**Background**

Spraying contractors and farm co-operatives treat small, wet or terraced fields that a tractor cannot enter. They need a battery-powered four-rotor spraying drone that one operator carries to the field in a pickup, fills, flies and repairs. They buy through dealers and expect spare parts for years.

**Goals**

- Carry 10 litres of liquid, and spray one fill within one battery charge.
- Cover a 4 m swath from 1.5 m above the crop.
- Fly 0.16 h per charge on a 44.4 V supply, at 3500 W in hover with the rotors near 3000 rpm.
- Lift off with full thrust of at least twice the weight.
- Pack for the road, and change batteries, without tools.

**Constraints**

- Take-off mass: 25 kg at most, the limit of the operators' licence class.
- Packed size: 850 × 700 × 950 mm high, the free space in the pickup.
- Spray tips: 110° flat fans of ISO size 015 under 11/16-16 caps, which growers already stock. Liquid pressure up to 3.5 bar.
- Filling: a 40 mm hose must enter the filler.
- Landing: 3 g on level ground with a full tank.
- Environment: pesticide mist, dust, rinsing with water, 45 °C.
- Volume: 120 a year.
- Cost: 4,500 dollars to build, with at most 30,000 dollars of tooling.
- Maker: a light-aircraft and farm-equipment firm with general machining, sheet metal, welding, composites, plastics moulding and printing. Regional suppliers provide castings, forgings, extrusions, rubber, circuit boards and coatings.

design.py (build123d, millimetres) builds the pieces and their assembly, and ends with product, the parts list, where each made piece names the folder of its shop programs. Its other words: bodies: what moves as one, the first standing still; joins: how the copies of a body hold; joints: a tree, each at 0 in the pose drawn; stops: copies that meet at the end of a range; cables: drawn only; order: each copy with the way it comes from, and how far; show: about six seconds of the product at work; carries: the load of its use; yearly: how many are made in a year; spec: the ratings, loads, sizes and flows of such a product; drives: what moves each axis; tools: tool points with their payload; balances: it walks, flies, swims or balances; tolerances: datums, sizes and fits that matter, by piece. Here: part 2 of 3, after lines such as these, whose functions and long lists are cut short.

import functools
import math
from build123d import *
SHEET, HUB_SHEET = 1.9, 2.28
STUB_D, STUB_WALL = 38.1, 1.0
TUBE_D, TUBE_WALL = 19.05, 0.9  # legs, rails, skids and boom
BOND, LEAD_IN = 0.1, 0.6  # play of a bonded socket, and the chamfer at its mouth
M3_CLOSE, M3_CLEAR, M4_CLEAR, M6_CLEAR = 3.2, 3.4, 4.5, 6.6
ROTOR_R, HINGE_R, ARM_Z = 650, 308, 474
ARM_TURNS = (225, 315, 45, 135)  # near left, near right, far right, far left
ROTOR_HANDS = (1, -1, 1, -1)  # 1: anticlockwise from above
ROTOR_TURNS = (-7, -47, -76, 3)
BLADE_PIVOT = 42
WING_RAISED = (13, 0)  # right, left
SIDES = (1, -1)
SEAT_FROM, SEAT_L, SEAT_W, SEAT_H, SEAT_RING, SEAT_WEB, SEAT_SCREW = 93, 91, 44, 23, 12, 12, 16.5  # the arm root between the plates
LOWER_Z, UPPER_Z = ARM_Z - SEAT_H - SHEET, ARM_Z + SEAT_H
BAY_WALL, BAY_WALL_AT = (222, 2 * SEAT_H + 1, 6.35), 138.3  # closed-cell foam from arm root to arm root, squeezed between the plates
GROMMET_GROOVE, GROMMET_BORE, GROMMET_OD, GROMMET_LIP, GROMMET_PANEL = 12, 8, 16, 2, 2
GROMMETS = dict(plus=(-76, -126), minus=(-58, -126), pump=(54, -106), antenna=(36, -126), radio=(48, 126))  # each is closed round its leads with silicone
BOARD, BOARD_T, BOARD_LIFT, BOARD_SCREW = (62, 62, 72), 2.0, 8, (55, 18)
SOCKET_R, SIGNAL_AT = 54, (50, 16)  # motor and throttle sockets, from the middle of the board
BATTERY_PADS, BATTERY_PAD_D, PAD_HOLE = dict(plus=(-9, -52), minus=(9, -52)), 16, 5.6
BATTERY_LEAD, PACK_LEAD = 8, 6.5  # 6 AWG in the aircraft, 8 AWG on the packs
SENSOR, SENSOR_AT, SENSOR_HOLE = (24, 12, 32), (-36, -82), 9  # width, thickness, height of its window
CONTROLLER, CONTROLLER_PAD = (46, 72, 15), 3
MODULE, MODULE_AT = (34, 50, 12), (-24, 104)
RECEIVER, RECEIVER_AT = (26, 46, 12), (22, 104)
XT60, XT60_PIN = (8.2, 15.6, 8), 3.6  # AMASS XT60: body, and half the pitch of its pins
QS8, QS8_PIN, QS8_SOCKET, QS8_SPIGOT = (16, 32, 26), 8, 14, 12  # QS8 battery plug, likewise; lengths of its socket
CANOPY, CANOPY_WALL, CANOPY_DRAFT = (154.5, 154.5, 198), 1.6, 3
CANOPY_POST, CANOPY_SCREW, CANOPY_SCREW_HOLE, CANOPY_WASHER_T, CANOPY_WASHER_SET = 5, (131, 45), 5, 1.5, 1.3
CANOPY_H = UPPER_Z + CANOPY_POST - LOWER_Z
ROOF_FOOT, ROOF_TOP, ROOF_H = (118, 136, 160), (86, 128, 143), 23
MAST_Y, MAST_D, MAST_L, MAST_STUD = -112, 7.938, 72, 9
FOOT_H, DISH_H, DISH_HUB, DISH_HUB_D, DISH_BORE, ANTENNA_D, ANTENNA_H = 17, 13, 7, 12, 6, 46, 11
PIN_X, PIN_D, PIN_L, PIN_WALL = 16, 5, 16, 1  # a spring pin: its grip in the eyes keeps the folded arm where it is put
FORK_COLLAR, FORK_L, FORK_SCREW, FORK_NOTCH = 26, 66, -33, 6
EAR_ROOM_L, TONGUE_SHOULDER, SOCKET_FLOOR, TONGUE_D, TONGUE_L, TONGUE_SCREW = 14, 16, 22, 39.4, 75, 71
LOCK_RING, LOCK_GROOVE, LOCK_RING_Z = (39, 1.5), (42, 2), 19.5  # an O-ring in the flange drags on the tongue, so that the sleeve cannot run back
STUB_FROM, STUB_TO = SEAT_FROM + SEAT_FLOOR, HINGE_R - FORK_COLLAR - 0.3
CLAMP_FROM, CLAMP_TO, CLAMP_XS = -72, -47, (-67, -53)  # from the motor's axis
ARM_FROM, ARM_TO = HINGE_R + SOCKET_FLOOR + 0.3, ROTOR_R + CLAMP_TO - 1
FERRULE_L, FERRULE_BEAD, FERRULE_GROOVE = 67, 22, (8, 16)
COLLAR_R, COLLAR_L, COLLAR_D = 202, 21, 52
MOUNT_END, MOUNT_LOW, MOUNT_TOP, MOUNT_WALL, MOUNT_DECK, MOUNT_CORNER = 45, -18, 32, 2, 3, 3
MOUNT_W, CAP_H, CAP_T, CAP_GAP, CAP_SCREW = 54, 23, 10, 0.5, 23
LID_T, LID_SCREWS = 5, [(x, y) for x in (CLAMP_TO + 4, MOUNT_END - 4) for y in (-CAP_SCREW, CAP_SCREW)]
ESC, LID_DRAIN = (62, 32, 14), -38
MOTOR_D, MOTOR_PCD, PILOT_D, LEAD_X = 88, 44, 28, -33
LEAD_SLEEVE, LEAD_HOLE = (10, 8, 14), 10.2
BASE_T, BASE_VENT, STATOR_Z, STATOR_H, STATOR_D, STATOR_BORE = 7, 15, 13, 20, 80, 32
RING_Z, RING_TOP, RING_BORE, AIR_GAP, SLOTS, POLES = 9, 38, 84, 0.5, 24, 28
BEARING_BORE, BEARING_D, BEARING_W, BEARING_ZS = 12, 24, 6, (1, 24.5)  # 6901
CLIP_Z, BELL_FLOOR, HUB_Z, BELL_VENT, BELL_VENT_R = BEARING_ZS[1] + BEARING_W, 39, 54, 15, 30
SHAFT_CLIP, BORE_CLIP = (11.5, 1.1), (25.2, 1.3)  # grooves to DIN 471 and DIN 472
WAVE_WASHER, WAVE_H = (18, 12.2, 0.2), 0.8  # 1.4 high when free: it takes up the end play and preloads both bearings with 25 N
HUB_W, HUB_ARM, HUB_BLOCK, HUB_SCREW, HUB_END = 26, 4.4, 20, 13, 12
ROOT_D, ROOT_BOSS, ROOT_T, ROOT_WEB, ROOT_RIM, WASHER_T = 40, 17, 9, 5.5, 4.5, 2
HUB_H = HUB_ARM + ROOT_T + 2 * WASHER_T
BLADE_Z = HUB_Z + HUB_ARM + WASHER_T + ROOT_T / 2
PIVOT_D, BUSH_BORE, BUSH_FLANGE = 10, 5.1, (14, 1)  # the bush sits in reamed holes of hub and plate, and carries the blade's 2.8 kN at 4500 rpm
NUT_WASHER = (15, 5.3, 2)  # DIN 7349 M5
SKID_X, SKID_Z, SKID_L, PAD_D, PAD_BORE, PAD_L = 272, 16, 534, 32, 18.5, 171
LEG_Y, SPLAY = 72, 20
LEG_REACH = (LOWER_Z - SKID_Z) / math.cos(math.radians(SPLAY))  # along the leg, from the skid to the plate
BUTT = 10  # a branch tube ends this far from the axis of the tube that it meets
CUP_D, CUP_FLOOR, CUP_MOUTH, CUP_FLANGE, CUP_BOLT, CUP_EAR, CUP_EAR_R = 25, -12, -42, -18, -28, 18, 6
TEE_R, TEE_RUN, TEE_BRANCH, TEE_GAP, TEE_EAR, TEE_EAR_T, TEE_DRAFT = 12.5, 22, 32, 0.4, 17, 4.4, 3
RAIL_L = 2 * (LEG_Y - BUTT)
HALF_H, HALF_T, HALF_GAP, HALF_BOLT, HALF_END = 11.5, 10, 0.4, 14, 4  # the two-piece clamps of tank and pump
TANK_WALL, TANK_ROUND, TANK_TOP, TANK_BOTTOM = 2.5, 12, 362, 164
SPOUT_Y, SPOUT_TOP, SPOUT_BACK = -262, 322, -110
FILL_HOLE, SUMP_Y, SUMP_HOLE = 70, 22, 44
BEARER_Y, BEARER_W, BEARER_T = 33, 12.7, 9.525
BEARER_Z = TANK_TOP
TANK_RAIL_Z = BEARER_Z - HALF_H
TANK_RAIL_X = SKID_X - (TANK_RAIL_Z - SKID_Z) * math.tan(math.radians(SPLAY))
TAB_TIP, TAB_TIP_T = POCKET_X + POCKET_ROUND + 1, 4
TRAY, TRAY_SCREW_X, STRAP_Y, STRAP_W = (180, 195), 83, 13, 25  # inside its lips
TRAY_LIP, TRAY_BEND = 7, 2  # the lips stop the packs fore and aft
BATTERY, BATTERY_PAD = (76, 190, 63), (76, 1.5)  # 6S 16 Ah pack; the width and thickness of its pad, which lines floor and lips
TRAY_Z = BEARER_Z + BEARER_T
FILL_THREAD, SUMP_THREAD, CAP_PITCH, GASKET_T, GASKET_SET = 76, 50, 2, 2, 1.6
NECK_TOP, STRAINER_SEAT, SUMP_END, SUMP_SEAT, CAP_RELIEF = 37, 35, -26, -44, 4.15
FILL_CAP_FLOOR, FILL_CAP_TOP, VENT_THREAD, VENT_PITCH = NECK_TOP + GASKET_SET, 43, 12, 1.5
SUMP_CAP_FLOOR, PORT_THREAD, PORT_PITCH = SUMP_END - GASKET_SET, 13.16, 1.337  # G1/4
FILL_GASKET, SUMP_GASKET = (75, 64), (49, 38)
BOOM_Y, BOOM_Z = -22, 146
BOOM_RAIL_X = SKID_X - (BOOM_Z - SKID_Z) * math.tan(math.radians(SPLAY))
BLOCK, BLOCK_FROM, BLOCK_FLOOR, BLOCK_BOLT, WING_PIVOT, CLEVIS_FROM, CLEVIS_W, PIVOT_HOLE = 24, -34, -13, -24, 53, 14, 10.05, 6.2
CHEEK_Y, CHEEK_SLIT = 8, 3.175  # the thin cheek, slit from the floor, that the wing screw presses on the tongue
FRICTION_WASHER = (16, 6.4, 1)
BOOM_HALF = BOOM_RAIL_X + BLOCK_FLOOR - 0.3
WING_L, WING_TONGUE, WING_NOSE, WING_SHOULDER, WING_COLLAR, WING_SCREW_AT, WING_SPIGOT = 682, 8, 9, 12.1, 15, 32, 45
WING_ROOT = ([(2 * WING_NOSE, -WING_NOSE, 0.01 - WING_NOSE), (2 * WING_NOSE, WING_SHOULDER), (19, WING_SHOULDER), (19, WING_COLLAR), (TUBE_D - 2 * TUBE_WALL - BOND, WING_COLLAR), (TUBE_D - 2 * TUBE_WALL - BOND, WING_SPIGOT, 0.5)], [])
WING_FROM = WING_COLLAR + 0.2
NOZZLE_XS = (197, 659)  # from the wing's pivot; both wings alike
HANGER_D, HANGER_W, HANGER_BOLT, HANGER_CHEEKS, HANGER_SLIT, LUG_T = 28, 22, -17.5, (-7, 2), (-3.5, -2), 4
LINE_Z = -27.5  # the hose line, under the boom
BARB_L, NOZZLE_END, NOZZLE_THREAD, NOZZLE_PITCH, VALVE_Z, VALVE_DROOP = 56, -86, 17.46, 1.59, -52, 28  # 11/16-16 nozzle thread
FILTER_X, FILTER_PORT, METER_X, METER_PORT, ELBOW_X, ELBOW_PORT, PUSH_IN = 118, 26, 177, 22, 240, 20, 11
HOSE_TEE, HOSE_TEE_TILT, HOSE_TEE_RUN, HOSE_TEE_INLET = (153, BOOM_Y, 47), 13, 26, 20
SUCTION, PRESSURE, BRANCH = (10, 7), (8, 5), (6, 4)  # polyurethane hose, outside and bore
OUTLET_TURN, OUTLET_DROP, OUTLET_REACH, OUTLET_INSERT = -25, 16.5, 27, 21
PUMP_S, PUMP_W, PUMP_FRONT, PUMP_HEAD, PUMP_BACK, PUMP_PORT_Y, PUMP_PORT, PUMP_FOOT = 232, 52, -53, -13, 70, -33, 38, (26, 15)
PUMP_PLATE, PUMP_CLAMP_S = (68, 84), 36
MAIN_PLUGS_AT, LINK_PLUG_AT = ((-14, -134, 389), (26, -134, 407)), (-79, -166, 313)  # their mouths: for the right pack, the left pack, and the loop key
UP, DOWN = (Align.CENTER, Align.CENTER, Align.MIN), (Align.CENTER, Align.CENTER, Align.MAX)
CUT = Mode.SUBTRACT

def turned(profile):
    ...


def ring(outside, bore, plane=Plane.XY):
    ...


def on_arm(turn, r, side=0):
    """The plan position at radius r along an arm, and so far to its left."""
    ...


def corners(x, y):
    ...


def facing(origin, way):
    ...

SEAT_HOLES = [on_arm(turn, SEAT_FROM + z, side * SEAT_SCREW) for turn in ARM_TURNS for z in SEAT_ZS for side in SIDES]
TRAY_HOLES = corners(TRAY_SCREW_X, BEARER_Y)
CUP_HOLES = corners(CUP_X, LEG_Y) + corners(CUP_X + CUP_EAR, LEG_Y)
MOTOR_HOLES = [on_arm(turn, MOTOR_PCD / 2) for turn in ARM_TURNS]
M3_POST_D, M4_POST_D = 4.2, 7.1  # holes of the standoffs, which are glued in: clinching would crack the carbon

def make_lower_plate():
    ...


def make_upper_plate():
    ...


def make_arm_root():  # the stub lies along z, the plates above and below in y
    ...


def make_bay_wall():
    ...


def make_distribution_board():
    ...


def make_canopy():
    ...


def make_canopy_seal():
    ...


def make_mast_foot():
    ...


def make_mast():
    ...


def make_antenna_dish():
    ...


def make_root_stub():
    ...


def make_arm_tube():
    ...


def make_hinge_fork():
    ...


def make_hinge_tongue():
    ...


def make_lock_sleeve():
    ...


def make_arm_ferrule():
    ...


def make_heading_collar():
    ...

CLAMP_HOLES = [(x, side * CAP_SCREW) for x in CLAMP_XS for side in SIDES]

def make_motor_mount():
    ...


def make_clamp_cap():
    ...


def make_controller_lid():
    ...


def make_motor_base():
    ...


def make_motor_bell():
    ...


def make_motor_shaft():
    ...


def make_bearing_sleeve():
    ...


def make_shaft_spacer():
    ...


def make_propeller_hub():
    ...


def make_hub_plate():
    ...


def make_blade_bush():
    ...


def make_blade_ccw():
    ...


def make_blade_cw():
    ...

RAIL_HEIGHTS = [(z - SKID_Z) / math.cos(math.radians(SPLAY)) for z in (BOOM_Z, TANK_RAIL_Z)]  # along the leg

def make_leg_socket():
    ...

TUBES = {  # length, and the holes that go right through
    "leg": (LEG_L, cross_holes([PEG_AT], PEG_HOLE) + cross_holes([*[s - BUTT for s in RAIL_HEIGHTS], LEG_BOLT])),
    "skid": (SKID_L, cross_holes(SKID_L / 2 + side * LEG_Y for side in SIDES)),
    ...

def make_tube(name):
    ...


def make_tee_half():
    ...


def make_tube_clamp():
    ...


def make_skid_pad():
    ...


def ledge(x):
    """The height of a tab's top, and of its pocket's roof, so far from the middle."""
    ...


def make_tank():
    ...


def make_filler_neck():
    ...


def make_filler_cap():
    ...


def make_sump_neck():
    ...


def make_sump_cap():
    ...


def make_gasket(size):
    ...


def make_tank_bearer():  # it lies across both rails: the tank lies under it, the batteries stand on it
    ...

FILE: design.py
def make_tank_tab():  # the lower half of a rail clamp, with a finger toward -x; the rail lies along z, y is up
    end, tip, top = HALF_BOLT + HALF_END, TAB_TIP - TANK_RAIL_X, ledge(TAB_TIP) - TANK_RAIL_Z
    with BuildPart() as tab:
        with BuildSketch() as outline:
            Polygon((tip, top), (tip, top - TAB_TIP_T), (-end, -HALF_H), (end, -HALF_H), (end, -HALF_GAP), (-end, -HALF_GAP), align=None)
            fillet(outline.vertices().group_by(Axis.X)[0], 1.5)
            Circle(TUBE_D / 2, mode=CUT)
        extrude(amount=BEARER_W / 2, both=True)
        with Locations(*[facing((side * HALF_BOLT, 0, 0), (0, 1, 0)) for side in SIDES]):
            Hole(M3_CLEAR / 2)
    return tab.part


def tray_openings():
    with BuildSketch() as openings:
        with Locations(*TRAY_HOLES):
            Circle(M4_CLEAR / 2)
        with GridLocations(2 * BATTERY[0] + 2, 0, 2, 1):  # for the straps
            SlotCenterToCenter(2 * STRAP_Y + STRAP_W, 4, rotation=90)
        with GridLocations(BATTERY[0] - 2, 25, 2, 7):
            SlotOverall(58, 17)
    return openings.sketch


def tray_section(inset, thick):
    """A layer that follows the tray's floor and lips, so far inside its outer face."""
    with BuildSketch(Plane.YZ) as section:
        for depth, mode in ((inset, Mode.ADD), (inset + thick, CUT)):
            with Locations((0, depth)):
                RectangleRounded(TRAY[1] + 2 * (SHEET - depth), 4 * TRAY_LIP, TRAY_BEND + SHEET - depth, align=(Align.CENTER, Align.MIN), mode=mode)
        Rectangle(2 * TRAY[1], SHEET + TRAY_LIP, align=(Align.CENTER, Align.MIN), mode=Mode.INTERSECT)
    return section.sketch


def make_battery_tray():
    with BuildPart() as tray:
        extrude(tray_section(0, SHEET), TRAY[0] / 2, both=True)
        extrude(tray_openings(), SHEET, mode=CUT)
    return tray.part


def make_battery_pad():
    with BuildPart() as pad:
        extrude(tray_section(SHEET, BATTERY_PAD[1]), BATTERY_PAD[0] / 2, both=True)
    return pad.part


# ================================================================ boom
def clevis():
    """Its floor is the stop of the level wing."""
    with BuildSketch(Plane.XY.offset(-WING_NOSE)) as slot:
        with Locations((CLEVIS_FROM, 0)):
            RectangleRounded(WING_PIVOT + 5, CLEVIS_W, 3.5, align=(Align.MIN, Align.CENTER))
    return slot.sketch


SLIT_LINE = [(x, (CLEVIS_W - CHEEK_SLIT) / 2, -BLOCK / 2) for x in (WING_PIVOT + BLOCK / 2 + 3, CLEVIS_FROM + 6)]


def make_boom_block():
    half = BLOCK / 2
    with BuildPart() as block:
        with BuildSketch(Plane.XZ) as outline:
            with Locations((BLOCK_FROM, 0)):
                Rectangle(WING_PIVOT + half - BLOCK_FROM, BLOCK, align=(Align.MIN, Align.CENTER))
            fillet(outline.vertices().group_by(Axis.X)[-1].sort_by(Axis.Y)[-1], half)
        extrude(amount=half, both=True)
        extrude(clevis(), BLOCK, mode=CUT)
        with BuildSketch(Plane.XY.offset(-half)):
            with Locations(((SLIT_LINE[0][0] + SLIT_LINE[1][0]) / 2, SLIT_LINE[0][1])):
                SlotCenterToCenter(SLIT_LINE[0][0] - SLIT_LINE[1][0], CHEEK_SLIT)
        extrude(amount=half - WING_NOSE, mode=CUT)
        with Locations((CLEVIS_FROM, CHEEK_Y, 0)):
            Box(3 * BLOCK, BLOCK, BLOCK, align=(Align.MIN, Align.MIN, Align.CENTER), mode=CUT)
        for at, out, deep in (((BLOCK_FROM, 0, 0), (-1, 0, 0), BLOCK_FLOOR - BLOCK_FROM), *[((0, side * half, 0), (0, side, 0), half) for side in SIDES]):  # for the boom and the rail
            with Locations(facing(at, out)):
                CounterSinkHole((TUBE_D + BOND) / 2, (TUBE_D + BOND) / 2 + LEAD_IN, deep, 90)
        with Locations((0, 0), (BLOCK_BOLT, 0)):
            Hole(M3_CLEAR / 2)
        with Locations(facing((WING_PIVOT, half, 0), (0, 1, 0))):
            Hole(PIVOT_HOLE / 2, half)
            Hole(6 / 2)
    return block.part


def make_wing_root():
    with BuildPart() as root:
        revolve(turned(WING_ROOT))
        with Locations(*[(0, side * (WING_TONGUE / 2 + TUBE_D / 2), WING_SHOULDER) for side in SIDES]):
            Box(2 * TUBE_D, TUBE_D, 2 * TUBE_D, align=DOWN, mode=CUT)
        with Locations(facing((0, 0, 0), (0, 1, 0))):
            Hole(PIVOT_HOLE / 2)
        with Locations(facing((0, 0, WING_SCREW_AT), (1, 0, 0))):
            Hole(M3_CLEAR / 2)
    return root.part


def make_boom_hanger():  # the boom lies along x
    with BuildPart() as hanger:
        with BuildSketch(Plane.YZ):
            Circle(HANGER_D / 2)
            with Locations((HANGER_CHEEKS[0], 0)):
                Rectangle(HANGER_CHEEKS[1] - HANGER_CHEEKS[0], 4 - HANGER_BOLT, align=(Align.MIN, Align.MAX))
            Circle(TUBE_D / 2, mode=CUT)
            with Locations((HANGER_SLIT[0], 0)):
                Rectangle(HANGER_SLIT[1] - HANGER_SLIT[0], HANGER_D, align=(Align.MIN, Align.MAX), mode=CUT)
        extrude(amount=HANGER_W / 2, both=True)
        with Locations(*[facing((side * HANGER_W / 2, 0, 0), (side, 0, 0)) for side in SIDES]):  # lead-ins for the boom
            Cone(TUBE_D / 2 - 0.2, TUBE_D / 2 + 0.5, 0.7, align=DOWN, mode=CUT)
        with Locations(facing((0, 0, HANGER_BOLT), (0, 1, 0))):
            Hole(M3_CLEAR / 2)
    return hanger.part


def make_pump_plate():  # x along the skid, y along the leg
    with BuildPart() as plate:
        with BuildSketch():
            RectangleRounded(*PUMP_PLATE, 8)
        extrude(amount=SHEET)
        for places, d in ((PUMP_FOOT, M4_CLEAR), ((HALF_BOLT, PUMP_CLAMP_S), M3_CLEAR)):
            with Locations(*corners(*places)):
                Hole(d / 2)
    return plate.part


# ================================================================ bought: fasteners
BUTTON_HEADS = {3: (5.7, 1.65, 2), 4: (7.6, 2.2, 2.5), 5: (9.5, 2.75, 3), 6: (10.5, 3.3, 4)}  # ISO 7380: head, height, key
LOCKNUTS = {3: (5.5, 2.4, 4), 5: (8, 4.7, 6.2)}  # ISO 10511: flats, hexagon's height, height


@functools.cache
def make_screw(d, length):
    head, high, key = BUTTON_HEADS[d]
    with BuildPart() as screw:
        revolve(turned(([(d, -length, 0.12 * d), (d, 0), (head, 0), (head, 0.2 * high), (0.78 * head, 0.72 * high), (1.25 * key, high)], [])))
        with BuildSketch(Plane.XY.offset(high)):
            RegularPolygon(key / 2, 6, major_radius=False)
        extrude(amount=-0.6 * high, mode=CUT)
    return screw.part


def make_bearer_bolt():  # ISO 4762 M3 x 40
    with BuildPart() as screw:
        revolve(turned(([(3, -40, 0.36), (3, 0), (5.5, 0), (5.5, 3, 0.3)], [])))
        with BuildSketch(Plane.XY.offset(3)):
            RegularPolygon(2.5 / 2, 6, major_radius=False)
        extrude(amount=-1.65, mode=CUT)
    return screw.part


@functools.cache
def make_locknut(d):
    flats, hexagon, high = LOCKNUTS[d]
    with BuildPart() as nut:
        with BuildSketch():
            RegularPolygon(flats / 2, 6, major_radius=False)
        extrude(amount=hexagon)
        Cylinder(0.45 * flats, high, align=UP)
        Hole(d / 2)
    return nut.part


def make_sleeve(outside, bore, length):
    """A washer, a standoff, or a straight length of hose."""
    with BuildPart() as sleeve:
        extrude(ring(outside, bore), length)
    return sleeve.part


def make_set_screw(d, length):  # ISO 4026
    with BuildPart() as screw:
        revolve(turned(([(d, -length, 0.12 * d), (d, 0)], [])))
        with BuildSketch():
            RegularPolygon(d / 4, 6, major_radius=False)
        extrude(amount=-0.4 * length, mode=CUT)
    return screw.part


def make_hinge_pin():  # ISO 8752, as fitted; its slot faces y
    with BuildPart() as pin:
        revolve(turned(([(PIN_D - PIN_WALL, 0), (PIN_D, 1), (PIN_D, PIN_L - 1), (PIN_D - PIN_WALL, PIN_L)], [(PIN_D - 2 * PIN_WALL, 0), (PIN_D - 2 * PIN_WALL, PIN_L)])))
        Box(0.6, PIN_D, PIN_L, align=(Align.CENTER, Align.MIN, Align.MIN), mode=CUT)
    return pin.part


def make_lock_ring():
    with BuildPart() as seal:
        Torus(sum(LOCK_RING) / 2, LOCK_RING[1] / 2)
    return seal.part


def make_wave_washer():  # three waves, as fitted
    outside, bore, thick = WAVE_WASHER
    wave = (WAVE_H - thick) / 2
    rim = lambda d: Edge.make_spline([(*on_arm(turn, d / 2), wave + wave * math.cos(math.radians(3 * turn))) for turn in range(0, 360, 10)], periodic=True)
    with BuildPart() as washer:
        extrude(Face.make_surface_from_curves(rim(bore), rim(outside)), thick, dir=(0, 0, 1))
    return washer.part


def make_wing_screw():  # DIN 316 M6 x 20
    with BuildPart() as screw:
        revolve(turned(([(6, -20, 0.6), (6, 0), (13, 0), (11, 8)], [])))
        with BuildSketch(Plane.XZ):
            with Locations((11, 11.5), (-11, 11.5)):
                Circle(5.5)
            Polygon((0, 2), (5, 2), (14.5, 7.5), (7, 15), (0, 7), (-7, 15), (-14.5, 7.5), (-5, 2), align=None)
        extrude(amount=1.6, both=True)
    return screw.part


def make_grommet():  # the panel's upper face lies on z = 0
    with BuildPart() as grommet:
        with Locations((0, 0, GROMMET_LIP / 2), (0, 0, -GROMMET_PANEL - GROMMET_LIP / 2)):
            Cylinder(GROMMET_OD / 2, GROMMET_LIP)
        fillet(grommet.edges(), 0.4 * GROMMET_LIP)
        Cylinder(GROMMET_GROOVE / 2, GROMMET_PANEL, align=DOWN)
        Hole(GROMMET_BORE / 2)
        fillet(grommet.edges().filter_by(GeomType.CIRCLE).filter_by(lambda e: abs(e.radius - GROMMET_BORE / 2) < 0.01), 0.2 * GROMMET_LIP)
    return grommet.part


def make_cable_tie():  # drawn tight round a battery lead
    with BuildPart() as tie:
        extrude(ring(BATTERY_LEAD + 2, BATTERY_LEAD, Plane.XY.offset(1.1)), 2.5)
        with Locations((0, -BATTERY_LEAD / 2 - 0.1)):
            Box(5, 3.6, 4.7, align=(Align.CENTER, Align.MAX, Align.MIN))
    return tie.part


def make_tube_plug():
    bore = TUBE_D - 2 * TUBE_WALL
    with BuildPart() as plug:
        revolve(turned(([(bore - 1.5, -11, 0.5), (bore - 1.5, 0), (20, 0), (20, 3, -1.5)], [])))
        with Locations(*[(0, 0, -z) for z in (3, 6, 9)]):  # its ribs bend over in the tube
            Cylinder(bore / 2 + 0.2, 0.7)
        Cylinder(bore / 2 - 2, 11, align=DOWN, mode=CUT)
    return plug.part


# ================================================================ bought: motor parts
def stator_lamination():
    with BuildSketch(Plane.XY.offset(STATOR_Z)) as lamination:
        Circle(STATOR_D / 2)
        Circle(STATOR_BORE / 2, mode=CUT)
        with PolarLocations(0, SLOTS, 180 / SLOTS):
            Polygon((22, -0.9), (38.2, -3), (38.8, -1), (41, -1), (41, 1), (38.8, 1), (38.2, 3), (22, 0.9), align=None, mode=CUT)
    return lamination.sketch


def make_stator_stack():
    with BuildPart() as stack:
        extrude(stator_lamination(), STATOR_H)
    return stack.part


def make_stator_winding():
    with BuildPart() as coil:
        with BuildSketch(Plane.YZ.offset(23)):
            with Locations((0, STATOR_Z + STATOR_H / 2)):
                Rectangle(7.6, STATOR_H + 7)
                Rectangle(4.2, STATOR_H, mode=CUT)
        extrude(amount=14.5)
        chamfer(coil.edges().filter_by(Axis.X).filter_by(lambda e: abs(e.center().Y) > 3), 1.6)
    with BuildPart() as winding:
        with PolarLocations(0, SLOTS):
            add(coil.part)
    return winding.part


def make_magnet_ring():
    with BuildPart() as rotor:
        extrude(ring(MOTOR_D, RING_BORE, Plane.XY.offset(RING_Z)), RING_TOP - RING_Z)
        with Locations((0, 0, STATOR_Z)):
            with PolarLocations(STATOR_D / 2 + AIR_GAP, POLES):
                Box(2, 7.5, STATOR_H, align=(Align.MIN, Align.CENTER, Align.MIN))
    return rotor.part


def make_bearing_inner():
    with BuildPart() as race:
        revolve(turned(([(15.8, 0), (15.8, 2), (15, 2.4), (15, BEARING_W - 2.4), (15.8, BEARING_W - 2), (15.8, BEARING_W)], [(BEARING_BORE, 0), (BEARING_BORE, BEARING_W)])))
    return race.part


def make_bearing_outer():
    half = [(20.4, 0), (20.4, 0.3), (15.9, 0.3), (15.9, 2.02), (15.04, 2.45)]
    with BuildPart() as race:
        revolve(turned(([(BEARING_D, 0, 0.3), (BEARING_D, BEARING_W, 0.3)], [*half, *[(d, BEARING_W - z) for d, z in half[::-1]]])))
    return race.part


def make_shaft_circlip():  # DIN 471 12 x 1
    with BuildPart() as clip:
        with BuildSketch():
            with Locations((0, 0.36)):
                Circle(7.2)
            with Locations((0, -6.2)):
                Rectangle(10, 4.6)
            Circle(SHAFT_CLIP[0] / 2, mode=CUT)
            Rectangle(3.3, 12, align=(Align.CENTER, Align.MAX), mode=CUT)
            with Locations((-3.35, -6.6), (3.35, -6.6)):
                Circle(0.85, mode=CUT)
        extrude(amount=1)
    return clip.part


def make_bore_circlip():  # DIN 472 24 x 1.2
    with BuildPart() as clip:
        with BuildSketch():
            Circle(13)
            with Locations((0, -0.5)):
                Circle(10.5, mode=CUT)
            with Locations((0, -10.2)):
                Rectangle(13, 4.6)
            Circle(BORE_CLIP[0] / 2, mode=Mode.INTERSECT)
            Rectangle(5.2, 14, align=(Align.CENTER, Align.MAX), mode=CUT)
            with Locations((-4.6, -9.6), (4.6, -9.6)):
                Circle(1, mode=CUT)
        extrude(amount=1.2)
    return clip.part


# ================================================================ bought: electrics
def make_case(size, corner=3):
    """A potted or cased unit that stands on z = 0."""
    with BuildPart() as case:
        with BuildSketch():
            RectangleRounded(*size[:2], corner)
        extrude(amount=size[2])
        chamfer(case.edges().group_by(Axis.Z)[-1], corner / 3)
    return case.part


def make_flight_controller():
    with BuildPart() as controller:
        add(make_case(CONTROLLER, 4))
        with Locations(*[(0, side * CONTROLLER[1] / 2, CONTROLLER[2] / 2) for side in SIDES]):  # the rows of sockets
            Box(30, 8, 8, mode=CUT)
    return controller.part


def make_damping_pad():
    with BuildPart() as pad:
        with BuildSketch():
            RectangleRounded(CONTROLLER[0] - 4, CONTROLLER[1] - 4, 3)
        extrude(amount=CONTROLLER_PAD)
    return pad.part


def keyed(size, grow=0):
    """The outline of an XT60 or QS8 connector: its cut corners lie at the minus pole."""
    with BuildSketch() as outline:
        Rectangle(size[0] + 2 * grow, size[1] + 2 * grow)
        chamfer(outline.vertices().group_by(Axis.Y)[-1], size[0] / 4)
    return outline.sketch


def make_motor_socket():
    with BuildPart() as socket:
        extrude(keyed(XT60), XT60[2])
        extrude(keyed(XT60, -1), 2 * XT60[2] - 1)
    return socket.part


def make_motor_plug():
    with BuildPart() as plug:
        extrude(keyed(XT60), 2 * XT60[2])
        extrude(keyed(XT60, -1.02), XT60[2] - 1, mode=CUT)
    return plug.part


def make_battery_plug():  # its mouth lies on z = 0, its leads leave along z
    with BuildPart() as plug:
        extrude(keyed(QS8), QS8[2])
        extrude(keyed(QS8, -1.52), QS8_SPIGOT, mode=CUT)
        with Locations(*[(side * QS8[0] / 2, 0, QS8[2] - z) for side in SIDES for z in (3, 6, 9)]):  # the grip
            Box(1, 18, 1.6, mode=CUT)
    return plug.part


def make_battery_socket():
    with BuildPart() as socket:
        extrude(keyed(QS8), -QS8_SOCKET)
        extrude(keyed(QS8, -1.5), QS8_SPIGOT)
    return socket.part


def make_battery():
    with BuildPart() as pack:
        add(make_case(BATTERY, 6))
        with Locations((0, -BATTERY[1] / 2, BATTERY[2] - 12)):  # the balance socket, JST XH with 7 pins
            Box(18, 14, 5, mode=CUT)
    return pack.part


def make_current_sensor():  # the lead passes along y
    width, thick, high = SENSOR
    with BuildPart() as sensor:
        with BuildSketch(Plane.XZ):
            Rectangle(width, high, align=(Align.CENTER, Align.MIN))
            with Locations((0, high)):
                Circle(width / 2)
                Circle(SENSOR_HOLE / 2, mode=CUT)
        extrude(amount=thick / 2, both=True)
    return sensor.part


def make_antenna():
    with BuildPart() as antenna:
        revolve(turned(([(ANTENNA_D, 0, -2), (ANTENNA_D, ANTENNA_H, -7)], [])))
    return antenna.part


def make_battery_strap():
    width, high = 2 * BATTERY[0] + 1, SHEET + BATTERY_PAD[1] + BATTERY[2]
    with BuildPart() as strap:
        with BuildSketch(Plane.XZ):
            with Locations((0, high / 2)):
                RectangleRounded(width + 2, high + 2, 1.2)
                Rectangle(width, high, mode=CUT)
            with Locations((width / 2 + 1, high / 2 + 2)):  # the hook-and-loop overlap lies at the side, between the legs
                Rectangle(2, 50, align=(Align.MIN, Align.CENTER))
        extrude(amount=STRAP_W / 2, both=True)
    return strap.part


# ================================================================ bought: pump and plumbing
def port(origin, way, hose):
    """A push-in socket and the passage behind it."""
    with BuildPart() as room:
        with Locations(facing(origin, way)):
            Cylinder(hose[0] / 2, PUSH_IN, align=DOWN)
            Cylinder(hose[1] / 2, PUSH_IN + 9, align=DOWN)
    return room.part


def lug():
    """The eye by which a fitting hangs from a boom hanger."""
    with BuildPart() as eye:
        with Locations((0, HANGER_CHEEKS[1], HANGER_BOLT + 3.3)):
            Box(12, LUG_T, 12, align=(Align.CENTER, Align.MIN, Align.MAX))
        with Locations(facing((0, 0, HANGER_BOLT), (0, 1, 0))):
            Hole(M3_CLEAR / 2)
    return eye.part


def make_pump_body():  # x away from the leg, z along it
    half = PUMP_W / 2
    with BuildPart() as pump:
        with BuildSketch(Plane.XZ.offset(-PUMP_HEAD)):
            RectangleRounded(PUMP_W, PUMP_W, 15)
        extrude(amount=PUMP_HEAD - PUMP_FRONT)
        chamfer(pump.edges().group_by(Axis.Y)[0], 3)
        with Locations(facing((0, PUMP_HEAD, 0), (0, 1, 0))):
            Cylinder(half - 2, PUMP_BACK - PUMP_HEAD, align=UP)
        with Locations((-half, 0, 0)):
            Box(7, 2 * PUMP_FOOT[0] + 12, 2 * PUMP_FOOT[1] + 12, align=(Align.MIN, Align.CENTER, Align.CENTER))
        with Locations((0, PUMP_PORT_Y, 0)):
            Cylinder(8, 2 * PUMP_PORT)
            Cylinder(PRESSURE[1] / 2, 2 * PUMP_PORT, mode=CUT)
            Cylinder(15, 5, rotation=(90, 0, 0), mode=CUT)  # the diaphragm's chamber
        add([port((0, PUMP_PORT_Y, -PUMP_PORT), (0, 0, -1), SUCTION), port((0, PUMP_PORT_Y, PUMP_PORT), (0, 0, 1), PRESSURE)], mode=CUT)
        with Locations(*[facing((x, PUMP_FRONT, z), (0, -1, 0)) for x, z in corners(15, 15)]):
            Hole(3, 2)
        with Locations(*[facing((-half, y, z), (-1, 0, 0)) for y, z in corners(*PUMP_FOOT)]):
            Hole(4 / 2, 6.8)
        with Locations(facing((0, 0, 0), (0, 1, 0))):  # the motor's room and its bearings
            Cylinder(18, PUMP_BACK - 10, align=UP, mode=CUT)
            with Locations((0, 0, PUMP_HEAD + 3)):
                Cylinder(3.05, PUMP_BACK - PUMP_HEAD, align=UP, mode=CUT)
    return pump.part


def make_pump_rotor():
    with BuildPart() as rotor:
        with Locations(facing((0, PUMP_HEAD + 3.1, 0), (0, 1, 0))):
            Cylinder(3, PUMP_BACK - PUMP_HEAD - 4, align=UP)
        with Locations(facing((0, 24, 0), (0, 1, 0))):
            Cylinder(17.5, 32, align=UP)
        with Locations(facing((2, 4, 0), (0, 1, 0))):  # the eccentric
            Cylinder(9, 8, align=UP)
    return rotor.part


def make_line_filter():
    with BuildPart() as head:
        revolve(turned(([(33, LINE_Z - 35, -10), (35, LINE_Z - 13), (39, LINE_Z - 13), (39, LINE_Z + 5.5, 2)], [])))
        with Locations((0, 0, LINE_Z - 2.5)):
            Cylinder(8, 2 * FILTER_PORT, rotation=(0, 90, 0))
            with Locations((0, 0, 4)):
                Cylinder(13, 30, align=DOWN, mode=CUT)
        add(lug())
        add([port((side * FILTER_PORT, 0, LINE_Z - 2.5), (side, 0, 0), SUCTION) for side in SIDES], mode=CUT)
    return head.part


def make_flow_meter():
    with BuildPart() as meter:
        with Locations((0, 0, LINE_Z - 2.5)):
            Cylinder(7, 2 * METER_PORT, rotation=(0, 90, 0))
            Box(16, 18, 16)
        add(lug())
        with Locations((0, 0, LINE_Z - 2.5)):
            Cylinder(SUCTION[1] / 2, 2 * METER_PORT, rotation=(0, 90, 0), mode=CUT)
        add([port((side * METER_PORT, 0, LINE_Z - 2.5), (side, 0, 0), SUCTION) for side in SIDES], mode=CUT)
    return meter.part


def make_hose_elbow():
    with BuildPart() as elbow:
        Box(15, 15, 15)
        fillet(elbow.edges(), 4)
        for way in ((-1, 0, 0), (0, 0, -1)):
            with Locations(facing((0, 0, 0), way)):
                Cylinder(7, ELBOW_PORT, align=UP)
        Box(SUCTION[1] + 1, SUCTION[1] + 1, SUCTION[1] + 1, mode=CUT)
        add([port(Vector(way) * ELBOW_PORT, way, SUCTION) for way in ((-1, 0, 0), (0, 0, -1))], mode=CUT)
    return elbow.part


def make_hose_tee():
    with BuildPart() as tee:
        Cylinder(6.5, 2 * HOSE_TEE_RUN, rotation=(0, 90, 0))
        Cylinder(6.2, HOSE_TEE_INLET, align=UP)
        Cylinder(BRANCH[1] / 2 + 0.6, 2 * (HOSE_TEE_RUN - PUSH_IN - 1), rotation=(0, 90, 0), mode=CUT)
        add([port((0, 0, HOSE_TEE_INLET), (0, 0, 1), PRESSURE), *[port((side * HOSE_TEE_RUN, 0, 0), (side, 0, 0), BRANCH) for side in SIDES]], mode=CUT)
    return tee.part


def make_outlet_elbow():  # push-in elbow G1/4, 10 mm tube
    with BuildPart() as elbow:
        with BuildSketch():
            RegularPolygon(8, 6, major_radius=False)
        extrude(amount=5.5)
        Cylinder(PORT_THREAD / 2, 7, align=DOWN)
        Cylinder(7.5, OUTLET_DROP, align=UP)
        with Locations((0, 0, OUTLET_DROP)):
            Box(18, 18, 18)
        fillet(elbow.edges().filter_by(GeomType.LINE).filter_by(lambda e: e.length > 17), 1.2)
        with Locations(facing((0, 0, OUTLET_DROP), (1, 0, 0))):
            Cylinder(7.5, OUTLET_REACH, align=UP)
            Cylinder(3.4, OUTLET_REACH, align=UP, mode=CUT)
        with Locations(facing((OUTLET_REACH, 0, OUTLET_DROP), (1, 0, 0))):
            Cylinder(SUCTION[0] / 2, OUTLET_INSERT, align=DOWN, mode=CUT)
        with Locations((0, 0, OUTLET_DROP + 3.5)):
            Cylinder(3.5, 2 * OUTLET_DROP, align=DOWN, mode=CUT)
    return elbow.part


def make_breather():  # M12 x 1.5
    with BuildPart() as vent:
        with BuildSketch():
            RegularPolygon(8, 6, major_radius=False)
        extrude(amount=4)
        Cylinder(VENT_THREAD / 2, 6, align=DOWN)
        with Locations((0, 0, 2.5)):
            Cylinder(3, 9, align=DOWN, mode=CUT)
        with Locations((0, 0, 1.5)):
            Cylinder(0.9, 20, rotation=(90, 0, 0), mode=CUT)
    return vent.part


def make_filler_strainer():
    with BuildPart() as basket:
        revolve(turned(([(50, -46), (61, 0), (66, 0), (66, 1.8)], [])))
        revolve(turned(([(47.4, -44.6), (58.6, 2)], [])), mode=CUT)
        with Locations((0, 0, -24)):
            with PolarLocations(27, 12):  # the panes of mesh
                Box(12, 8, 34, mode=CUT)
    return basket.part


def make_nozzle_body(through):
    """Hose tee or elbow, with the diaphragm anti-drip valve toward +x."""
    start = -BARB_L if through else -18
    droop = (math.cos(math.radians(VALVE_DROOP)), 0, -math.sin(math.radians(VALVE_DROOP)))
    with BuildPart() as body:
        revolve(turned(([(NOZZLE_THREAD, NOZZLE_END), (NOZZLE_THREAD, NOZZLE_END + 13), (19, NOZZLE_END + 13), (19, LINE_Z + 5.5, 1)], [])))
        with Locations(facing((start, 0, LINE_Z), (1, 0, 0))):
            Cylinder(5.2, BARB_L - start, align=UP)
        with Locations(facing((0, 0, VALVE_Z), droop)):
            Cylinder(7.5, 24, align=UP)
            with Locations((0, 0, 22)):
                Cylinder(13, 15, align=UP)
                Cylinder(6, 25, align=UP)
        add(lug())
        with Locations((0, 0, LINE_Z + 2)):
            Cylinder(2.5, 80, align=DOWN, mode=CUT)
        with Locations((0, 0, NOZZLE_END)):  # the strainer's room
            Cylinder(5.5, 22, align=UP, mode=CUT)
        with Locations(facing((start if through else 0, 0, LINE_Z), (1, 0, 0))):
            Cylinder(BRANCH[1] / 2, 2 * BARB_L, align=UP, mode=CUT)
        add([port((side * BARB_L, 0, LINE_Z), (side, 0, 0), BRANCH) for side in SIDES[:1 + through]], mode=CUT)
    return body.part


def make_nozzle_strainer():
    with BuildPart() as strainer:
        revolve(turned(([(15, -1.5), (15, 0), (9.5, 0), (9.5, 19)], [(7.5, -1.5), (7.5, 18), (2, 18), (2, 19)])))
        with Locations((0, 0, 10)):
            Box(12, 3, 13, mode=CUT)
    return strainer.part


def make_fan_tip():
    with BuildPart() as tip:
        revolve(turned(([(12, -15, 2), (12, -4), (15, -4), (15, -1.5)], [(1.2, -15), (1.2, -12), (5, -10), (5, -1.5)])))
        with Locations((0, 0, -15)):
            Box(14, 1.2, 3, mode=CUT)
    return tip.part


def make_nozzle_cap():
    with BuildPart() as cap:
        revolve(turned(([(18, -8), (26, -2), (26, 9), (22, 12.5)], [(12.2, -8), (12.2, -4), (NOZZLE_THREAD, -4), (NOZZLE_THREAD, 12.5)])))
        with PolarLocations(14, 10):
            Cylinder(2, 30, mode=CUT)
    return cap.part


def make_hose(size, start, through, end):
    """A hose from one socket to another. Each end is (mouth, way out of the socket, depth)."""
    (a, out_a, deep_a), (b, out_b, deep_b) = start, end
    with BuildPart() as hose:
        with BuildLine() as path:
            Line(a - out_a * deep_a, a + out_a)
            Spline(a + out_a, *through, b + out_b, tangents=(out_a, -out_b), tangent_scalars=(1, 1))
            Line(b + out_b, b - out_b * deep_b)
        sweep(ring(*size, Plane(a - out_a * deep_a, z_dir=out_a)), path.wire())
    return hose.part


# ================================================================ where things stand
def point(frame, x=0, y=0, z=0):
    return (frame * Pos(x, y, z)).position


def way(frame, x=0, y=0, z=0):
    return point(frame, x, y, z) - frame.position


def frame_at(origin, x_dir, z_dir):
    return Location(Plane(origin, x_dir, z_dir))


FLIP = Rot(180, 0, 0)
ARMS = [Pos(0, 0, ARM_Z) * Rot(0, 0, turn) for turn in ARM_TURNS]  # x outward
ALONG = frame_at((0, 0, 0), (0, 1, 0), (1, 0, 0))  # lays a piece's z along an arm, with its y up
HINGES = [arm * Pos(HINGE_R, 0, 0) * ALONG for arm in ARMS]
PODS = [arm * Pos(ROTOR_R, 0, 0) for arm in ARMS]
MOTORS = [pod * Pos(0, 0, MOUNT_TOP) for pod in PODS]
ROTORS = [Pos(motor.position) * Rot(0, 0, turn) for motor, turn in zip(MOTORS, ROTOR_TURNS)]
BLADES = [rotor * Rot(0, 0, turn) * Pos(BLADE_PIVOT, 0, BLADE_Z) for rotor in ROTORS for turn in (0, 180)]
SEATS = [arm * Pos(SEAT_FROM, 0, 0) * ALONG for arm in ARMS]
POD_CAPS = [pod * Pos(x, 0, 0) * ALONG * Rot(0, 0, 180) for pod in PODS for x in CLAMP_XS]
LOWER, UPPER = Pos(0, 0, LOWER_Z), Pos(0, 0, UPPER_Z)
BOARD_AT = LOWER * Pos(0, 0, BOARD_LIFT)
BOARD_TOP = BOARD_AT * Pos(0, 0, BOARD_T)
SOCKETS = [BOARD_TOP * Rot(0, 0, turn) * Pos(SOCKET_R, 0, 0) * Rot(0, 0, 180) for turn in ARM_TURNS]  # y toward the minus pad
MAST_AT = UPPER * Pos(0, MAST_Y, SHEET + FOOT_H)
GEAR = [Rot(0, 0, turn) * Pos(SKID_X, 0, SKID_Z) * Rot(0, -SPLAY, 0) for turn in (0, 180)]  # right, left: z up the legs, x outward
LEGS = [side * Pos(0, sy * LEG_Y, 0) for side in GEAR for sy in (-1, 1)]
CUPS = [leg * Pos(0, 0, LEG_REACH) for leg in LEGS]
TEES = [leg * place for leg, sy in zip(LEGS, (-1, 1, -1, 1))
        for place in (frame_at((0, 0, 0), (0, 1, 0), (1, 0, 0)), *[frame_at((0, 0, s), (0, 0, sy), (1, 0, 0)) for s in RAIL_HEIGHTS])]
SKID_ENDS = [side * frame_at((0, sy * SKID_L / 2, 0), (1, 0, 0), (0, sy, 0)) for side in GEAR for sy in (-1, 1)]
RAIL_CLAMPS = [frame_at((x, y, TANK_RAIL_Z), (x, 0, 0), (0, -x, 0)) for x, y in corners(TANK_RAIL_X, BEARER_Y)]  # x outward, y upward
RAILS = [[side * frame_at((0, -RAIL_L / 2, s), (1, 0, 0), (0, 1, 0)) for side in GEAR] for s in RAIL_HEIGHTS]
PUMP_CLAMPS = [LEGS[0] * Pos(0, 0, PUMP_S + side * PUMP_CLAMP_S) * Rot(0, 0, -90) for side in SIDES]  # y toward the pump
CLAMPS = RAIL_CLAMPS + PUMP_CLAMPS
PACKS = [Pos(sx * (BATTERY[0] + 1) / 2, 0, TRAY_Z) for sx in SIDES]
MAINS = [frame_at(at, (0, 0, side), (-side, 0, 0)) for at, side in zip(MAIN_PLUGS_AT, SIDES)]  # y toward the pack's minus lead
LINK = frame_at(LINK_PLUG_AT, (0, 1, 0), (0, 0, 1))
SENSOR_FRAME = LOWER * Pos(*SENSOR_AT, SHEET) * Rot(0, 0, -45)
FILLER, SUMP = Pos(0, SPOUT_Y, SPOUT_TOP), Pos(0, SUMP_Y, TANK_BOTTOM)
OUTLET = SUMP * Pos(0, 0, SUMP_SEAT) * Rot(0, 0, OUTLET_TURN) * FLIP

BLOCKS = [Pos(sx * BOOM_RAIL_X, BOOM_Y, BOOM_Z) * Rot(0, 0, 90 - 90 * sx) for sx in SIDES]
WINGS = [block * Pos(WING_PIVOT, 0, 0) * Rot(0, -raised, 0) for block, raised in zip(BLOCKS, WING_RAISED)]  # x outward
WING_AXES = [wing * Rot(0, 90, 0) for wing in WINGS]  # z outward
NOZZLES = [wing * Pos(x, 0, 0) * Rot(0, 0, turn) for wing in WINGS for x, turn in zip(NOZZLE_XS, (0, 180))]
FILTER, METER = Pos(FILTER_X, BOOM_Y, BOOM_Z), Pos(METER_X, BOOM_Y, BOOM_Z)
HANGERS = [*NOZZLES, FILTER, METER]
ELBOW = Pos(ELBOW_X, BOOM_Y, BOOM_Z + LINE_Z - 2.5)
SPLITTER = Pos(*HOSE_TEE) * Rot(0, -HOSE_TEE_TILT, 0)
PUMP_SEAT = LEGS[0] * Pos(HALF_H, 0, PUMP_S) * ALONG
PUMP = LEGS[0] * Pos(HALF_H + SHEET + PUMP_W / 2, 0, PUMP_S)


def mouth(frame, at, out, deep=PUSH_IN):
    return point(frame, *at), way(frame, *out), deep


line = lambda frame, x, side: mouth(frame, (side * x, 0, LINE_Z - 2.5), (side, 0, 0))
HOSES = {
    "sump": (SUCTION, mouth(OUTLET, (OUTLET_REACH, 0, OUTLET_DROP), (1, 0, 0), OUTLET_INSERT), [], line(FILTER, FILTER_PORT, -1)),
    "suction": (SUCTION, mouth(ELBOW, (0, 0, -ELBOW_PORT), (0, 0, -1)), [(252, -30, 70), (278, -52, 50), (302, -85, 55), (303, -108, 95), (279, -112, 146)], mouth(PUMP, (0, PUMP_PORT_Y, -PUMP_PORT), (0, 0, -1))),
    "pressure": (PRESSURE, mouth(PUMP, (0, PUMP_PORT_Y, PUMP_PORT), (0, 0, 1)), [(203, -92, 312), (194, -52, 318), (180, -8, 270), (168, 8, 190), (152, 6, 122)], mouth(SPLITTER, (0, 0, HOSE_TEE_INLET), (0, 0, 1)))}
LINK_HOSES = [(FILTER_X + FILTER_PORT - PUSH_IN, METER_X - METER_PORT + PUSH_IN), (METER_X + METER_PORT - PUSH_IN, ELBOW_X - ELBOW_PORT + PUSH_IN)]

if __name__ == "__main__":
    arm_root, cap, stub, fork, tongue, sleeve = make_arm_root(), make_clamp_cap(), make_root_stub(), make_hinge_fork(), make_hinge_tongue(), make_lock_sleeve()
    pin, arm_tube, ferrule, mount, lid, esc = make_hinge_pin(), make_arm_tube(), make_arm_ferrule(), make_motor_mount(), make_controller_lid(), make_case(ESC)
    base, stack, winding, magnets, bell, shaft = make_motor_base(), make_stator_stack(), make_stator_winding(), make_magnet_ring(), make_motor_bell(), make_motor_shaft()
    inner, outer, bearing_sleeve, spacer, bore_clip, shaft_clip = make_bearing_inner(), make_bearing_outer(), make_bearing_sleeve(), make_shaft_spacer(), make_bore_circlip(), make_shaft_circlip()
    hub, hub_plate, bush, washer = make_propeller_hub(), make_hub_plate(), make_blade_bush(), make_sleeve(20, 10.5, WASHER_T)
    cup, tee, pad, plug, bearer, tab = make_leg_socket(), make_tee_half(), make_skid_pad(), make_tube_plug(), make_tank_bearer(), make_tank_tab()
    tube = {name: make_tube(name) for name in TUBES}
    block, wing_root, wing_screw, hanger, clamp = make_boom_block(), make_wing_root(), make_wing_screw(), make_boom_hanger(), make_tube_clamp()
    nozzle_tee, nozzle_end, strainer, tip, nozzle_cap = make_nozzle_body(True), make_nozzle_body(False), make_nozzle_strainer(), make_fan_tip(), make_nozzle_cap()
    battery, strap, grommet, socket, motor_plug = make_battery(), make_battery_strap(), make_grommet(), make_motor_socket(), make_motor_plug()
    board_post, canopy_post = make_sleeve(M3_POST_D, 3, BOARD_LIFT), make_sleeve(M4_POST_D, 4, CANOPY_POST)
    across = lambda y, z: [facing((0, side * y, z), (0, side, 0)) for side in SIDES]
    assembly = Compound(children=[
        LOWER * make_lower_plate(),  # Lower plate-1
        UPPER * make_upper_plate(),  # Upper plate-1
        *[LOWER * Pos(x, y) * FLIP * make_screw(4, 8) for x, y in SEAT_HOLES],  # Lower root screw
        *[UPPER * Pos(x, y, SHEET) * make_screw(4, 8) for x, y in SEAT_HOLES],  # Upper root screw
        *[LOWER * Pos(*at) * grommet for at in [*[(x, y, SHEET) for x, y in GROMMETS.values()], (0, MAST_Y, CANOPY_H + ROOF_H + CANOPY_WALL)]],  # Grommet
        *[LOWER * Pos(*GROMMETS[pole], SHEET + GROMMET_LIP) * make_cable_tie() for pole in BATTERY_PADS],  # Cable tie
        *[LOWER * Pos(x, y) * board_post for x, y in corners(*BOARD_SCREW)],  # Board standoff
        BOARD_AT * make_distribution_board(),  # Distribution board-1
        *[BOARD_TOP * Pos(x, y) * make_screw(3, 8) for x, y in corners(*BOARD_SCREW)],  # Board screw
        *[at * socket for at in SOCKETS],  # Motor socket
        *[at * Pos(0, 0, XT60[2]) * motor_plug for at in SOCKETS],  # Motor plug
        BOARD_TOP * make_damping_pad(),  # Damping pad-1
        BOARD_TOP * Pos(0, 0, CONTROLLER_PAD) * make_flight_controller(),  # Flight controller-1
        LOWER * Pos(*MODULE_AT, SHEET) * make_case(MODULE),  # Power module-1
        LOWER * Pos(*RECEIVER_AT, SHEET) * make_case(RECEIVER),  # Radio receiver-1
        SENSOR_FRAME * make_current_sensor(),  # Current sensor-1
        *[LOWER * Rot(0, 0, 90 * k) * Pos(BAY_WALL_AT, 0, SHEET + BAY_WALL[1] / 2) * ALONG * make_bay_wall() for k in range(4)],  # Bay wall
        *[UPPER * Pos(x, y) * canopy_post for x, y in corners(*CANOPY_SCREW)],  # Canopy standoff
        UPPER * Pos(0, 0, SHEET) * make_canopy_seal(),  # Canopy seal-1
        LOWER * make_canopy(),  # Canopy-1
        *[LOWER * Pos(x, y, CANOPY_H + CANOPY_WALL) * make_sleeve(9, 4.2, CANOPY_WASHER_T) for x, y in corners(*CANOPY_SCREW)],  # Sealing washer
        *[LOWER * Pos(x, y, CANOPY_H + CANOPY_WALL + CANOPY_WASHER_SET) * make_screw(4, 8) for x, y in corners(*CANOPY_SCREW)],  # Canopy screw
        UPPER * Pos(0, MAST_Y, SHEET) * make_mast_foot(),  # Mast foot-1
        UPPER * Pos(0, MAST_Y) * FLIP * make_screw(6, 8),  # Mast screw-1
        MAST_AT * make_mast(),  # Mast-1
        MAST_AT * Pos(0, 0, MAST_L) * make_antenna_dish(),  # Antenna dish-1
        MAST_AT * facing((0, DISH_HUB_D / 2, MAST_L + DISH_HUB / 2), (0, 1, 0)) * Pos(0, 0, -0.025) * make_set_screw(3, 3),  # Dish set screw-1
        MAST_AT * Pos(0, 0, MAST_L + DISH_H) * make_antenna(),  # Satellite antenna-1

        *[at * arm_root for at in SEATS],  # Arm root
        *[at * facing((SEAT_W / 2, 0, SEAT_L / 2), (1, 0, 0)) * make_screw(3, 4) for at in SEATS],  # Stub cross screw
        *[arm * Pos(STUB_FROM, 0, 0) * ALONG * stub for arm in ARMS],  # Root stub
        ARMS[0] * Pos(COLLAR_R, 0, 0) * ALONG * make_heading_collar(),  # Heading collar-1
        *[at * fork for at in HINGES],  # Hinge fork
        *[at * place * make_screw(3, 5) for at in HINGES for place in across(STUB_D / 2, FORK_SCREW)],  # Fork screw
        *[at * sleeve for at in HINGES],  # Lock sleeve
        *[at * Pos(0, 0, LOCK_RING_Z) * make_lock_ring() for at in HINGES],  # Lock O-ring
        *[at * frame_at((PIN_X, -PIN_L / 2, 0), (1, 0, 0), (0, 1, 0)) * pin for at in HINGES],  # Hinge pin
        *[at * tongue for at in HINGES],  # Hinge tongue
        *[at * place * make_screw(3, 4) for at in HINGES for place in across(TONGUE_D / 2, TONGUE_SCREW)],  # Tongue screw
        *[arm * Pos(ARM_FROM, 0, 0) * ALONG * arm_tube for arm in ARMS],  # Arm tube
        *[arm * Pos(ARM_TO - FERRULE_L, 0, 0) * ALONG * ferrule for arm in ARMS],  # Arm ferrule
        *[at * mount for at in PODS],  # Motor mount
        *[at * cap for at in POD_CAPS],  # Clamp cap
        *[at * Pos(LEAD_X, 0, BASE_T + 1 - LEAD_SLEEVE[2]) * make_sleeve(*LEAD_SLEEVE) for at in MOTORS],  # Lead sleeve
        *[at * Pos(x, y, -CAP_H) * FLIP * make_screw(3, 30) for at in PODS for x, y in CLAMP_HOLES],  # Mount screw
        *[at * Pos(CLAMP_XS[0], 0, -CAP_H) * FLIP * make_screw(3, 8) for at in PODS],  # Mount cross screw
        *[at * Pos(0, 0, MOUNT_LOW) * lid for at in PODS],  # Controller lid
        *[at * Pos(x, y, MOUNT_LOW - LID_T) * FLIP * make_screw(3, 10) for at in PODS for x, y in LID_SCREWS],  # Lid screw
        *[at * Pos(4, 0, MOUNT_LOW) * esc for at in PODS],  # Speed controller
        *[at * base for at in MOTORS],  # Motor base
        *[at * Pos(x, y, -MOUNT_DECK) * FLIP * make_screw(4, 10) for at in MOTORS for x, y in MOTOR_HOLES],  # Motor screw
        *[at * stack for at in MOTORS],  # Motor stator
        *[at * winding for at in MOTORS],  # Motor winding
        *[at * Pos(0, 0, z) * outer for at in MOTORS for z in BEARING_ZS],  # Bearing outer ring
        *[at * Pos(0, 0, z) * inner for at in MOTORS for z in BEARING_ZS],  # Bearing inner ring
        *[at * Pos(0, 0, BEARING_ZS[0] + BEARING_W) * bearing_sleeve for at in MOTORS],  # Bearing sleeve
        *[at * Pos(0, 0, CLIP_Z) * bore_clip for at in MOTORS],  # Bore circlip
        *[at * shaft_clip for at in ROTORS],  # Shaft circlip
        *[at * Pos(0, 0, CLIP_Z) * spacer for at in ROTORS],  # Shaft spacer
        *[at * Pos(0, 0, BELL_FLOOR - WAVE_H) * make_wave_washer() for at in ROTORS],  # Wave washer
        *[at * shaft for at in ROTORS],  # Motor shaft
        *[at * bell for at in ROTORS],  # Motor bell
        *[at * magnets for at in ROTORS],  # Motor rotor ring
        *[at * Pos(0, 0, HUB_Z) * hub for at in ROTORS],  # Propeller hub
        *[at * Pos(0, 0, HUB_Z + HUB_H) * hub_plate for at in ROTORS],  # Hub plate
        *[at * Pos(side * HUB_SCREW, 0, HUB_Z + HUB_H + HUB_SHEET) * make_screw(4, 30) for at in ROTORS for side in SIDES],  # Hub screw
        *[at * make_blade_ccw() for k, at in enumerate(BLADES) if ROTOR_HANDS[k // 2] > 0],  # Propeller blade CCW
        *[at * make_blade_cw() for k, at in enumerate(BLADES) if ROTOR_HANDS[k // 2] < 0],  # Propeller blade CW
        *[at * Pos(0, 0, ROOT_T / 2 + WASHER_T + HUB_SHEET) * bush for at in BLADES],  # Blade bush
        *[at * Pos(0, 0, z) * washer for at in BLADES for z in (-ROOT_T / 2 - WASHER_T, ROOT_T / 2)],  # Blade washer
        *[at * Pos(0, 0, ROOT_T / 2 + WASHER_T + HUB_SHEET + BUSH_FLANGE[1]) * make_screw(5, 30) for at in BLADES],  # Blade bolt
        *[at * Pos(0, 0, HUB_Z - BLADE_Z) * FLIP * make_sleeve(*NUT_WASHER) for at in BLADES],  # Nut washer
        *[at * Pos(0, 0, HUB_Z - BLADE_Z - NUT_WASHER[2]) * FLIP * make_locknut(5) for at in BLADES],  # Blade nut

        *[at * cup for at in CUPS],  # Leg socket
        *[LOWER * Pos(x, y, SHEET) * make_screw(4, 8) for x, y in CUP_HOLES],  # Socket screw
        *[at * facing((CUP_D / 2, 0, CUP_BOLT), (1, 0, 0)) * make_screw(3, 30) for at in CUPS],  # Leg bolt
        *[at * facing((-CUP_D / 2, 0, CUP_BOLT), (-1, 0, 0)) * make_locknut(3) for at in CUPS],  # Leg nut
        *[at * Pos(0, 0, BUTT) * tube["leg"] for at in LEGS],  # Leg
        *[at * Pos(0, 0, -SKID_L) * tube["skid"] for at in SKID_ENDS[::2]],  # Skid
        *[at * Pos(0, 0, -PAD_L) * pad for at in SKID_ENDS],  # Skid pad
        *[at * plug for at in SKID_ENDS + [axis * Pos(0, 0, WING_FROM + WING_L) for axis in WING_AXES]],  # Tube plug
        *[at * Rot(0, turn, 0) * tee for at in TEES for turn in (0, 180)],  # Tee half
        *[at * Pos(side * TEE_EAR, TEE_EAR, TEE_GAP + TEE_EAR_T) * make_screw(3, 16) for at in TEES for side in SIDES],  # Tee bolt
        *[at * Pos(side * TEE_EAR, TEE_EAR, -TEE_GAP - TEE_EAR_T) * FLIP * make_locknut(3) for at in TEES for side in SIDES],  # Tee nut
        *[at * tube["tank_rail"] for at in RAILS[1]],  # Tank rail
        *[at * tube["boom_rail"] for at in RAILS[0]],  # Boom rail

        Location() * make_tank(),  # Tank-1
        *[at * tab for at in RAIL_CLAMPS],  # Tank tab
        *[Pos(0, sy * BEARER_Y, BEARER_Z) * bearer for sy in SIDES],  # Tank bearer
        *[at * clamp for at in RAIL_CLAMPS + [at * Rot(0, 0, turn) for at in PUMP_CLAMPS for turn in (0, 180)]],  # Tube clamp
        *[at * facing((side * HALF_BOLT, HALF_H + BEARER_T, 0), (0, 1, 0)) * make_bearer_bolt() for at in RAIL_CLAMPS for side in SIDES],  # Bearer bolt
        *[at * frame_at((side * HALF_BOLT, -HALF_H, 0), (0, 0, 1), (0, -1, 0)) * make_locknut(3) for at in CLAMPS for side in SIDES],  # Clamp nut
        FILLER * make_filler_neck(),  # Filler neck-1
        FILLER * Pos(0, 0, STRAINER_SEAT) * make_filler_strainer(),  # Filler strainer-1
        FILLER * Pos(0, 0, FILL_CAP_FLOOR - GASKET_T) * make_gasket(FILL_GASKET),  # Filler gasket-1
        FILLER * make_filler_cap(),  # Filler cap-1
        FILLER * Pos(0, 0, FILL_CAP_TOP) * make_breather(),  # Breather vent-1
        SUMP * make_sump_neck(),  # Sump neck-1
        SUMP * Pos(0, 0, SUMP_CAP_FLOOR) * make_gasket(SUMP_GASKET),  # Sump gasket-1
        SUMP * make_sump_cap(),  # Sump cap-1
        OUTLET * make_outlet_elbow(),  # Outlet elbow-1
        Pos(0, 0, TRAY_Z) * make_battery_tray(),  # Battery tray-1
        *[Pos(x, y, TRAY_Z + SHEET) * make_screw(4, 8) for x, y in TRAY_HOLES],  # Tray screw
        *[at * make_battery_pad() for at in PACKS],  # Battery pad
        *[at * Pos(0, 0, SHEET + BATTERY_PAD[1]) * battery for at in PACKS],  # Battery
        *[Pos(0, sy * STRAP_Y, TRAY_Z) * strap for sy in SIDES],  # Battery strap
        *[at * make_battery_plug() for at in MAINS],  # Main plug
        *[at * make_battery_socket() for at in MAINS],  # Pack socket
        LINK * make_battery_plug(),  # Series plug-1
        LINK * make_battery_socket(),  # Loop key-1

        frame_at((-BOOM_HALF, BOOM_Y, BOOM_Z), (0, 0, 1), (1, 0, 0)) * tube["centre_boom"],  # Centre boom-1
        *[at * block for at in BLOCKS],  # Boom block
        *[at * Pos(x, 0, -BLOCK / 2) * FLIP * make_screw(3, 30) for at in BLOCKS for x in (0, BLOCK_BOLT)],  # Block bolt
        *[at * Pos(x, 0, BLOCK / 2) * make_locknut(3) for at in BLOCKS for x in (0, BLOCK_BOLT)],  # Block nut
        *[at * frame_at((WING_PIVOT, CHEEK_Y, 0), (0, 0, 1), (0, 1, 0)) * wing_screw for at in BLOCKS],  # Wing screw
        *[at * wing_root for at in WING_AXES],  # Wing root
        *[at * facing((0, side * WING_TONGUE / 2, 0), (0, side, 0)) * make_sleeve(*FRICTION_WASHER) for at in WINGS for side in SIDES],  # Friction washer
        *[at * Pos(0, 0, WING_FROM) * tube["wing_tube"] for at in WING_AXES],  # Wing tube
        *[at * Pos(WING_SCREW_AT, 0, TUBE_D / 2) * make_screw(3, 25) for at in WINGS],  # Wing bolt
        *[at * Pos(WING_SCREW_AT, 0, -TUBE_D / 2) * FLIP * make_locknut(3) for at in WINGS],  # Wing nut
        *[at * hanger for at in HANGERS],  # Boom hanger
        *[at * facing((0, HANGER_CHEEKS[0], HANGER_BOLT), (0, -1, 0)) * make_screw(3, 20) for at in HANGERS],  # Hanger bolt
        *[at * frame_at((0, HANGER_CHEEKS[1] + LUG_T, HANGER_BOLT), (1, 0, 0), (0, 1, 0)) * make_locknut(3) for at in HANGERS],  # Hanger nut
        *[at * nozzle_tee for at in NOZZLES[::2]],  # Nozzle tee body
        *[at * nozzle_end for at in NOZZLES[1::2]],  # Nozzle end body
        *[at * Pos(0, 0, NOZZLE_END) * strainer for at in NOZZLES],  # Nozzle strainer
        *[at * Pos(0, 0, NOZZLE_END) * tip for at in NOZZLES],  # Fan tip
        *[at * Pos(0, 0, NOZZLE_END) * nozzle_cap for at in NOZZLES],  # Nozzle cap

        PUMP_SEAT * make_pump_plate(),  # Pump plate-1
        *[at * facing((side * HALF_BOLT, HALF_H + SHEET, 0), (0, 1, 0)) * make_screw(3, 30) for at in PUMP_CLAMPS for side in SIDES],  # Pump bolt
        *[PUMP_SEAT * Pos(x, y) * FLIP * make_screw(4, 8) for x, y in corners(*PUMP_FOOT)],  # Pump screw
        PUMP * make_pump_body(),  # Pump body-1
        PUMP * make_pump_rotor(),  # Pump rotor-1
        FILTER * make_line_filter(),  # Line filter-1
        METER * make_flow_meter(),  # Flow meter-1
        ELBOW * make_hose_elbow(),  # Hose elbow-1
        SPLITTER * make_hose_tee(),  # Hose tee-1
        Location() * make_hose(*HOSES["sump"]),  # Sump hose-1
        facing((LINK_HOSES[0][0], BOOM_Y, ELBOW.position.Z), (1, 0, 0)) * make_sleeve(*SUCTION, LINK_HOSES[0][1] - LINK_HOSES[0][0]),  # Filter hose-1
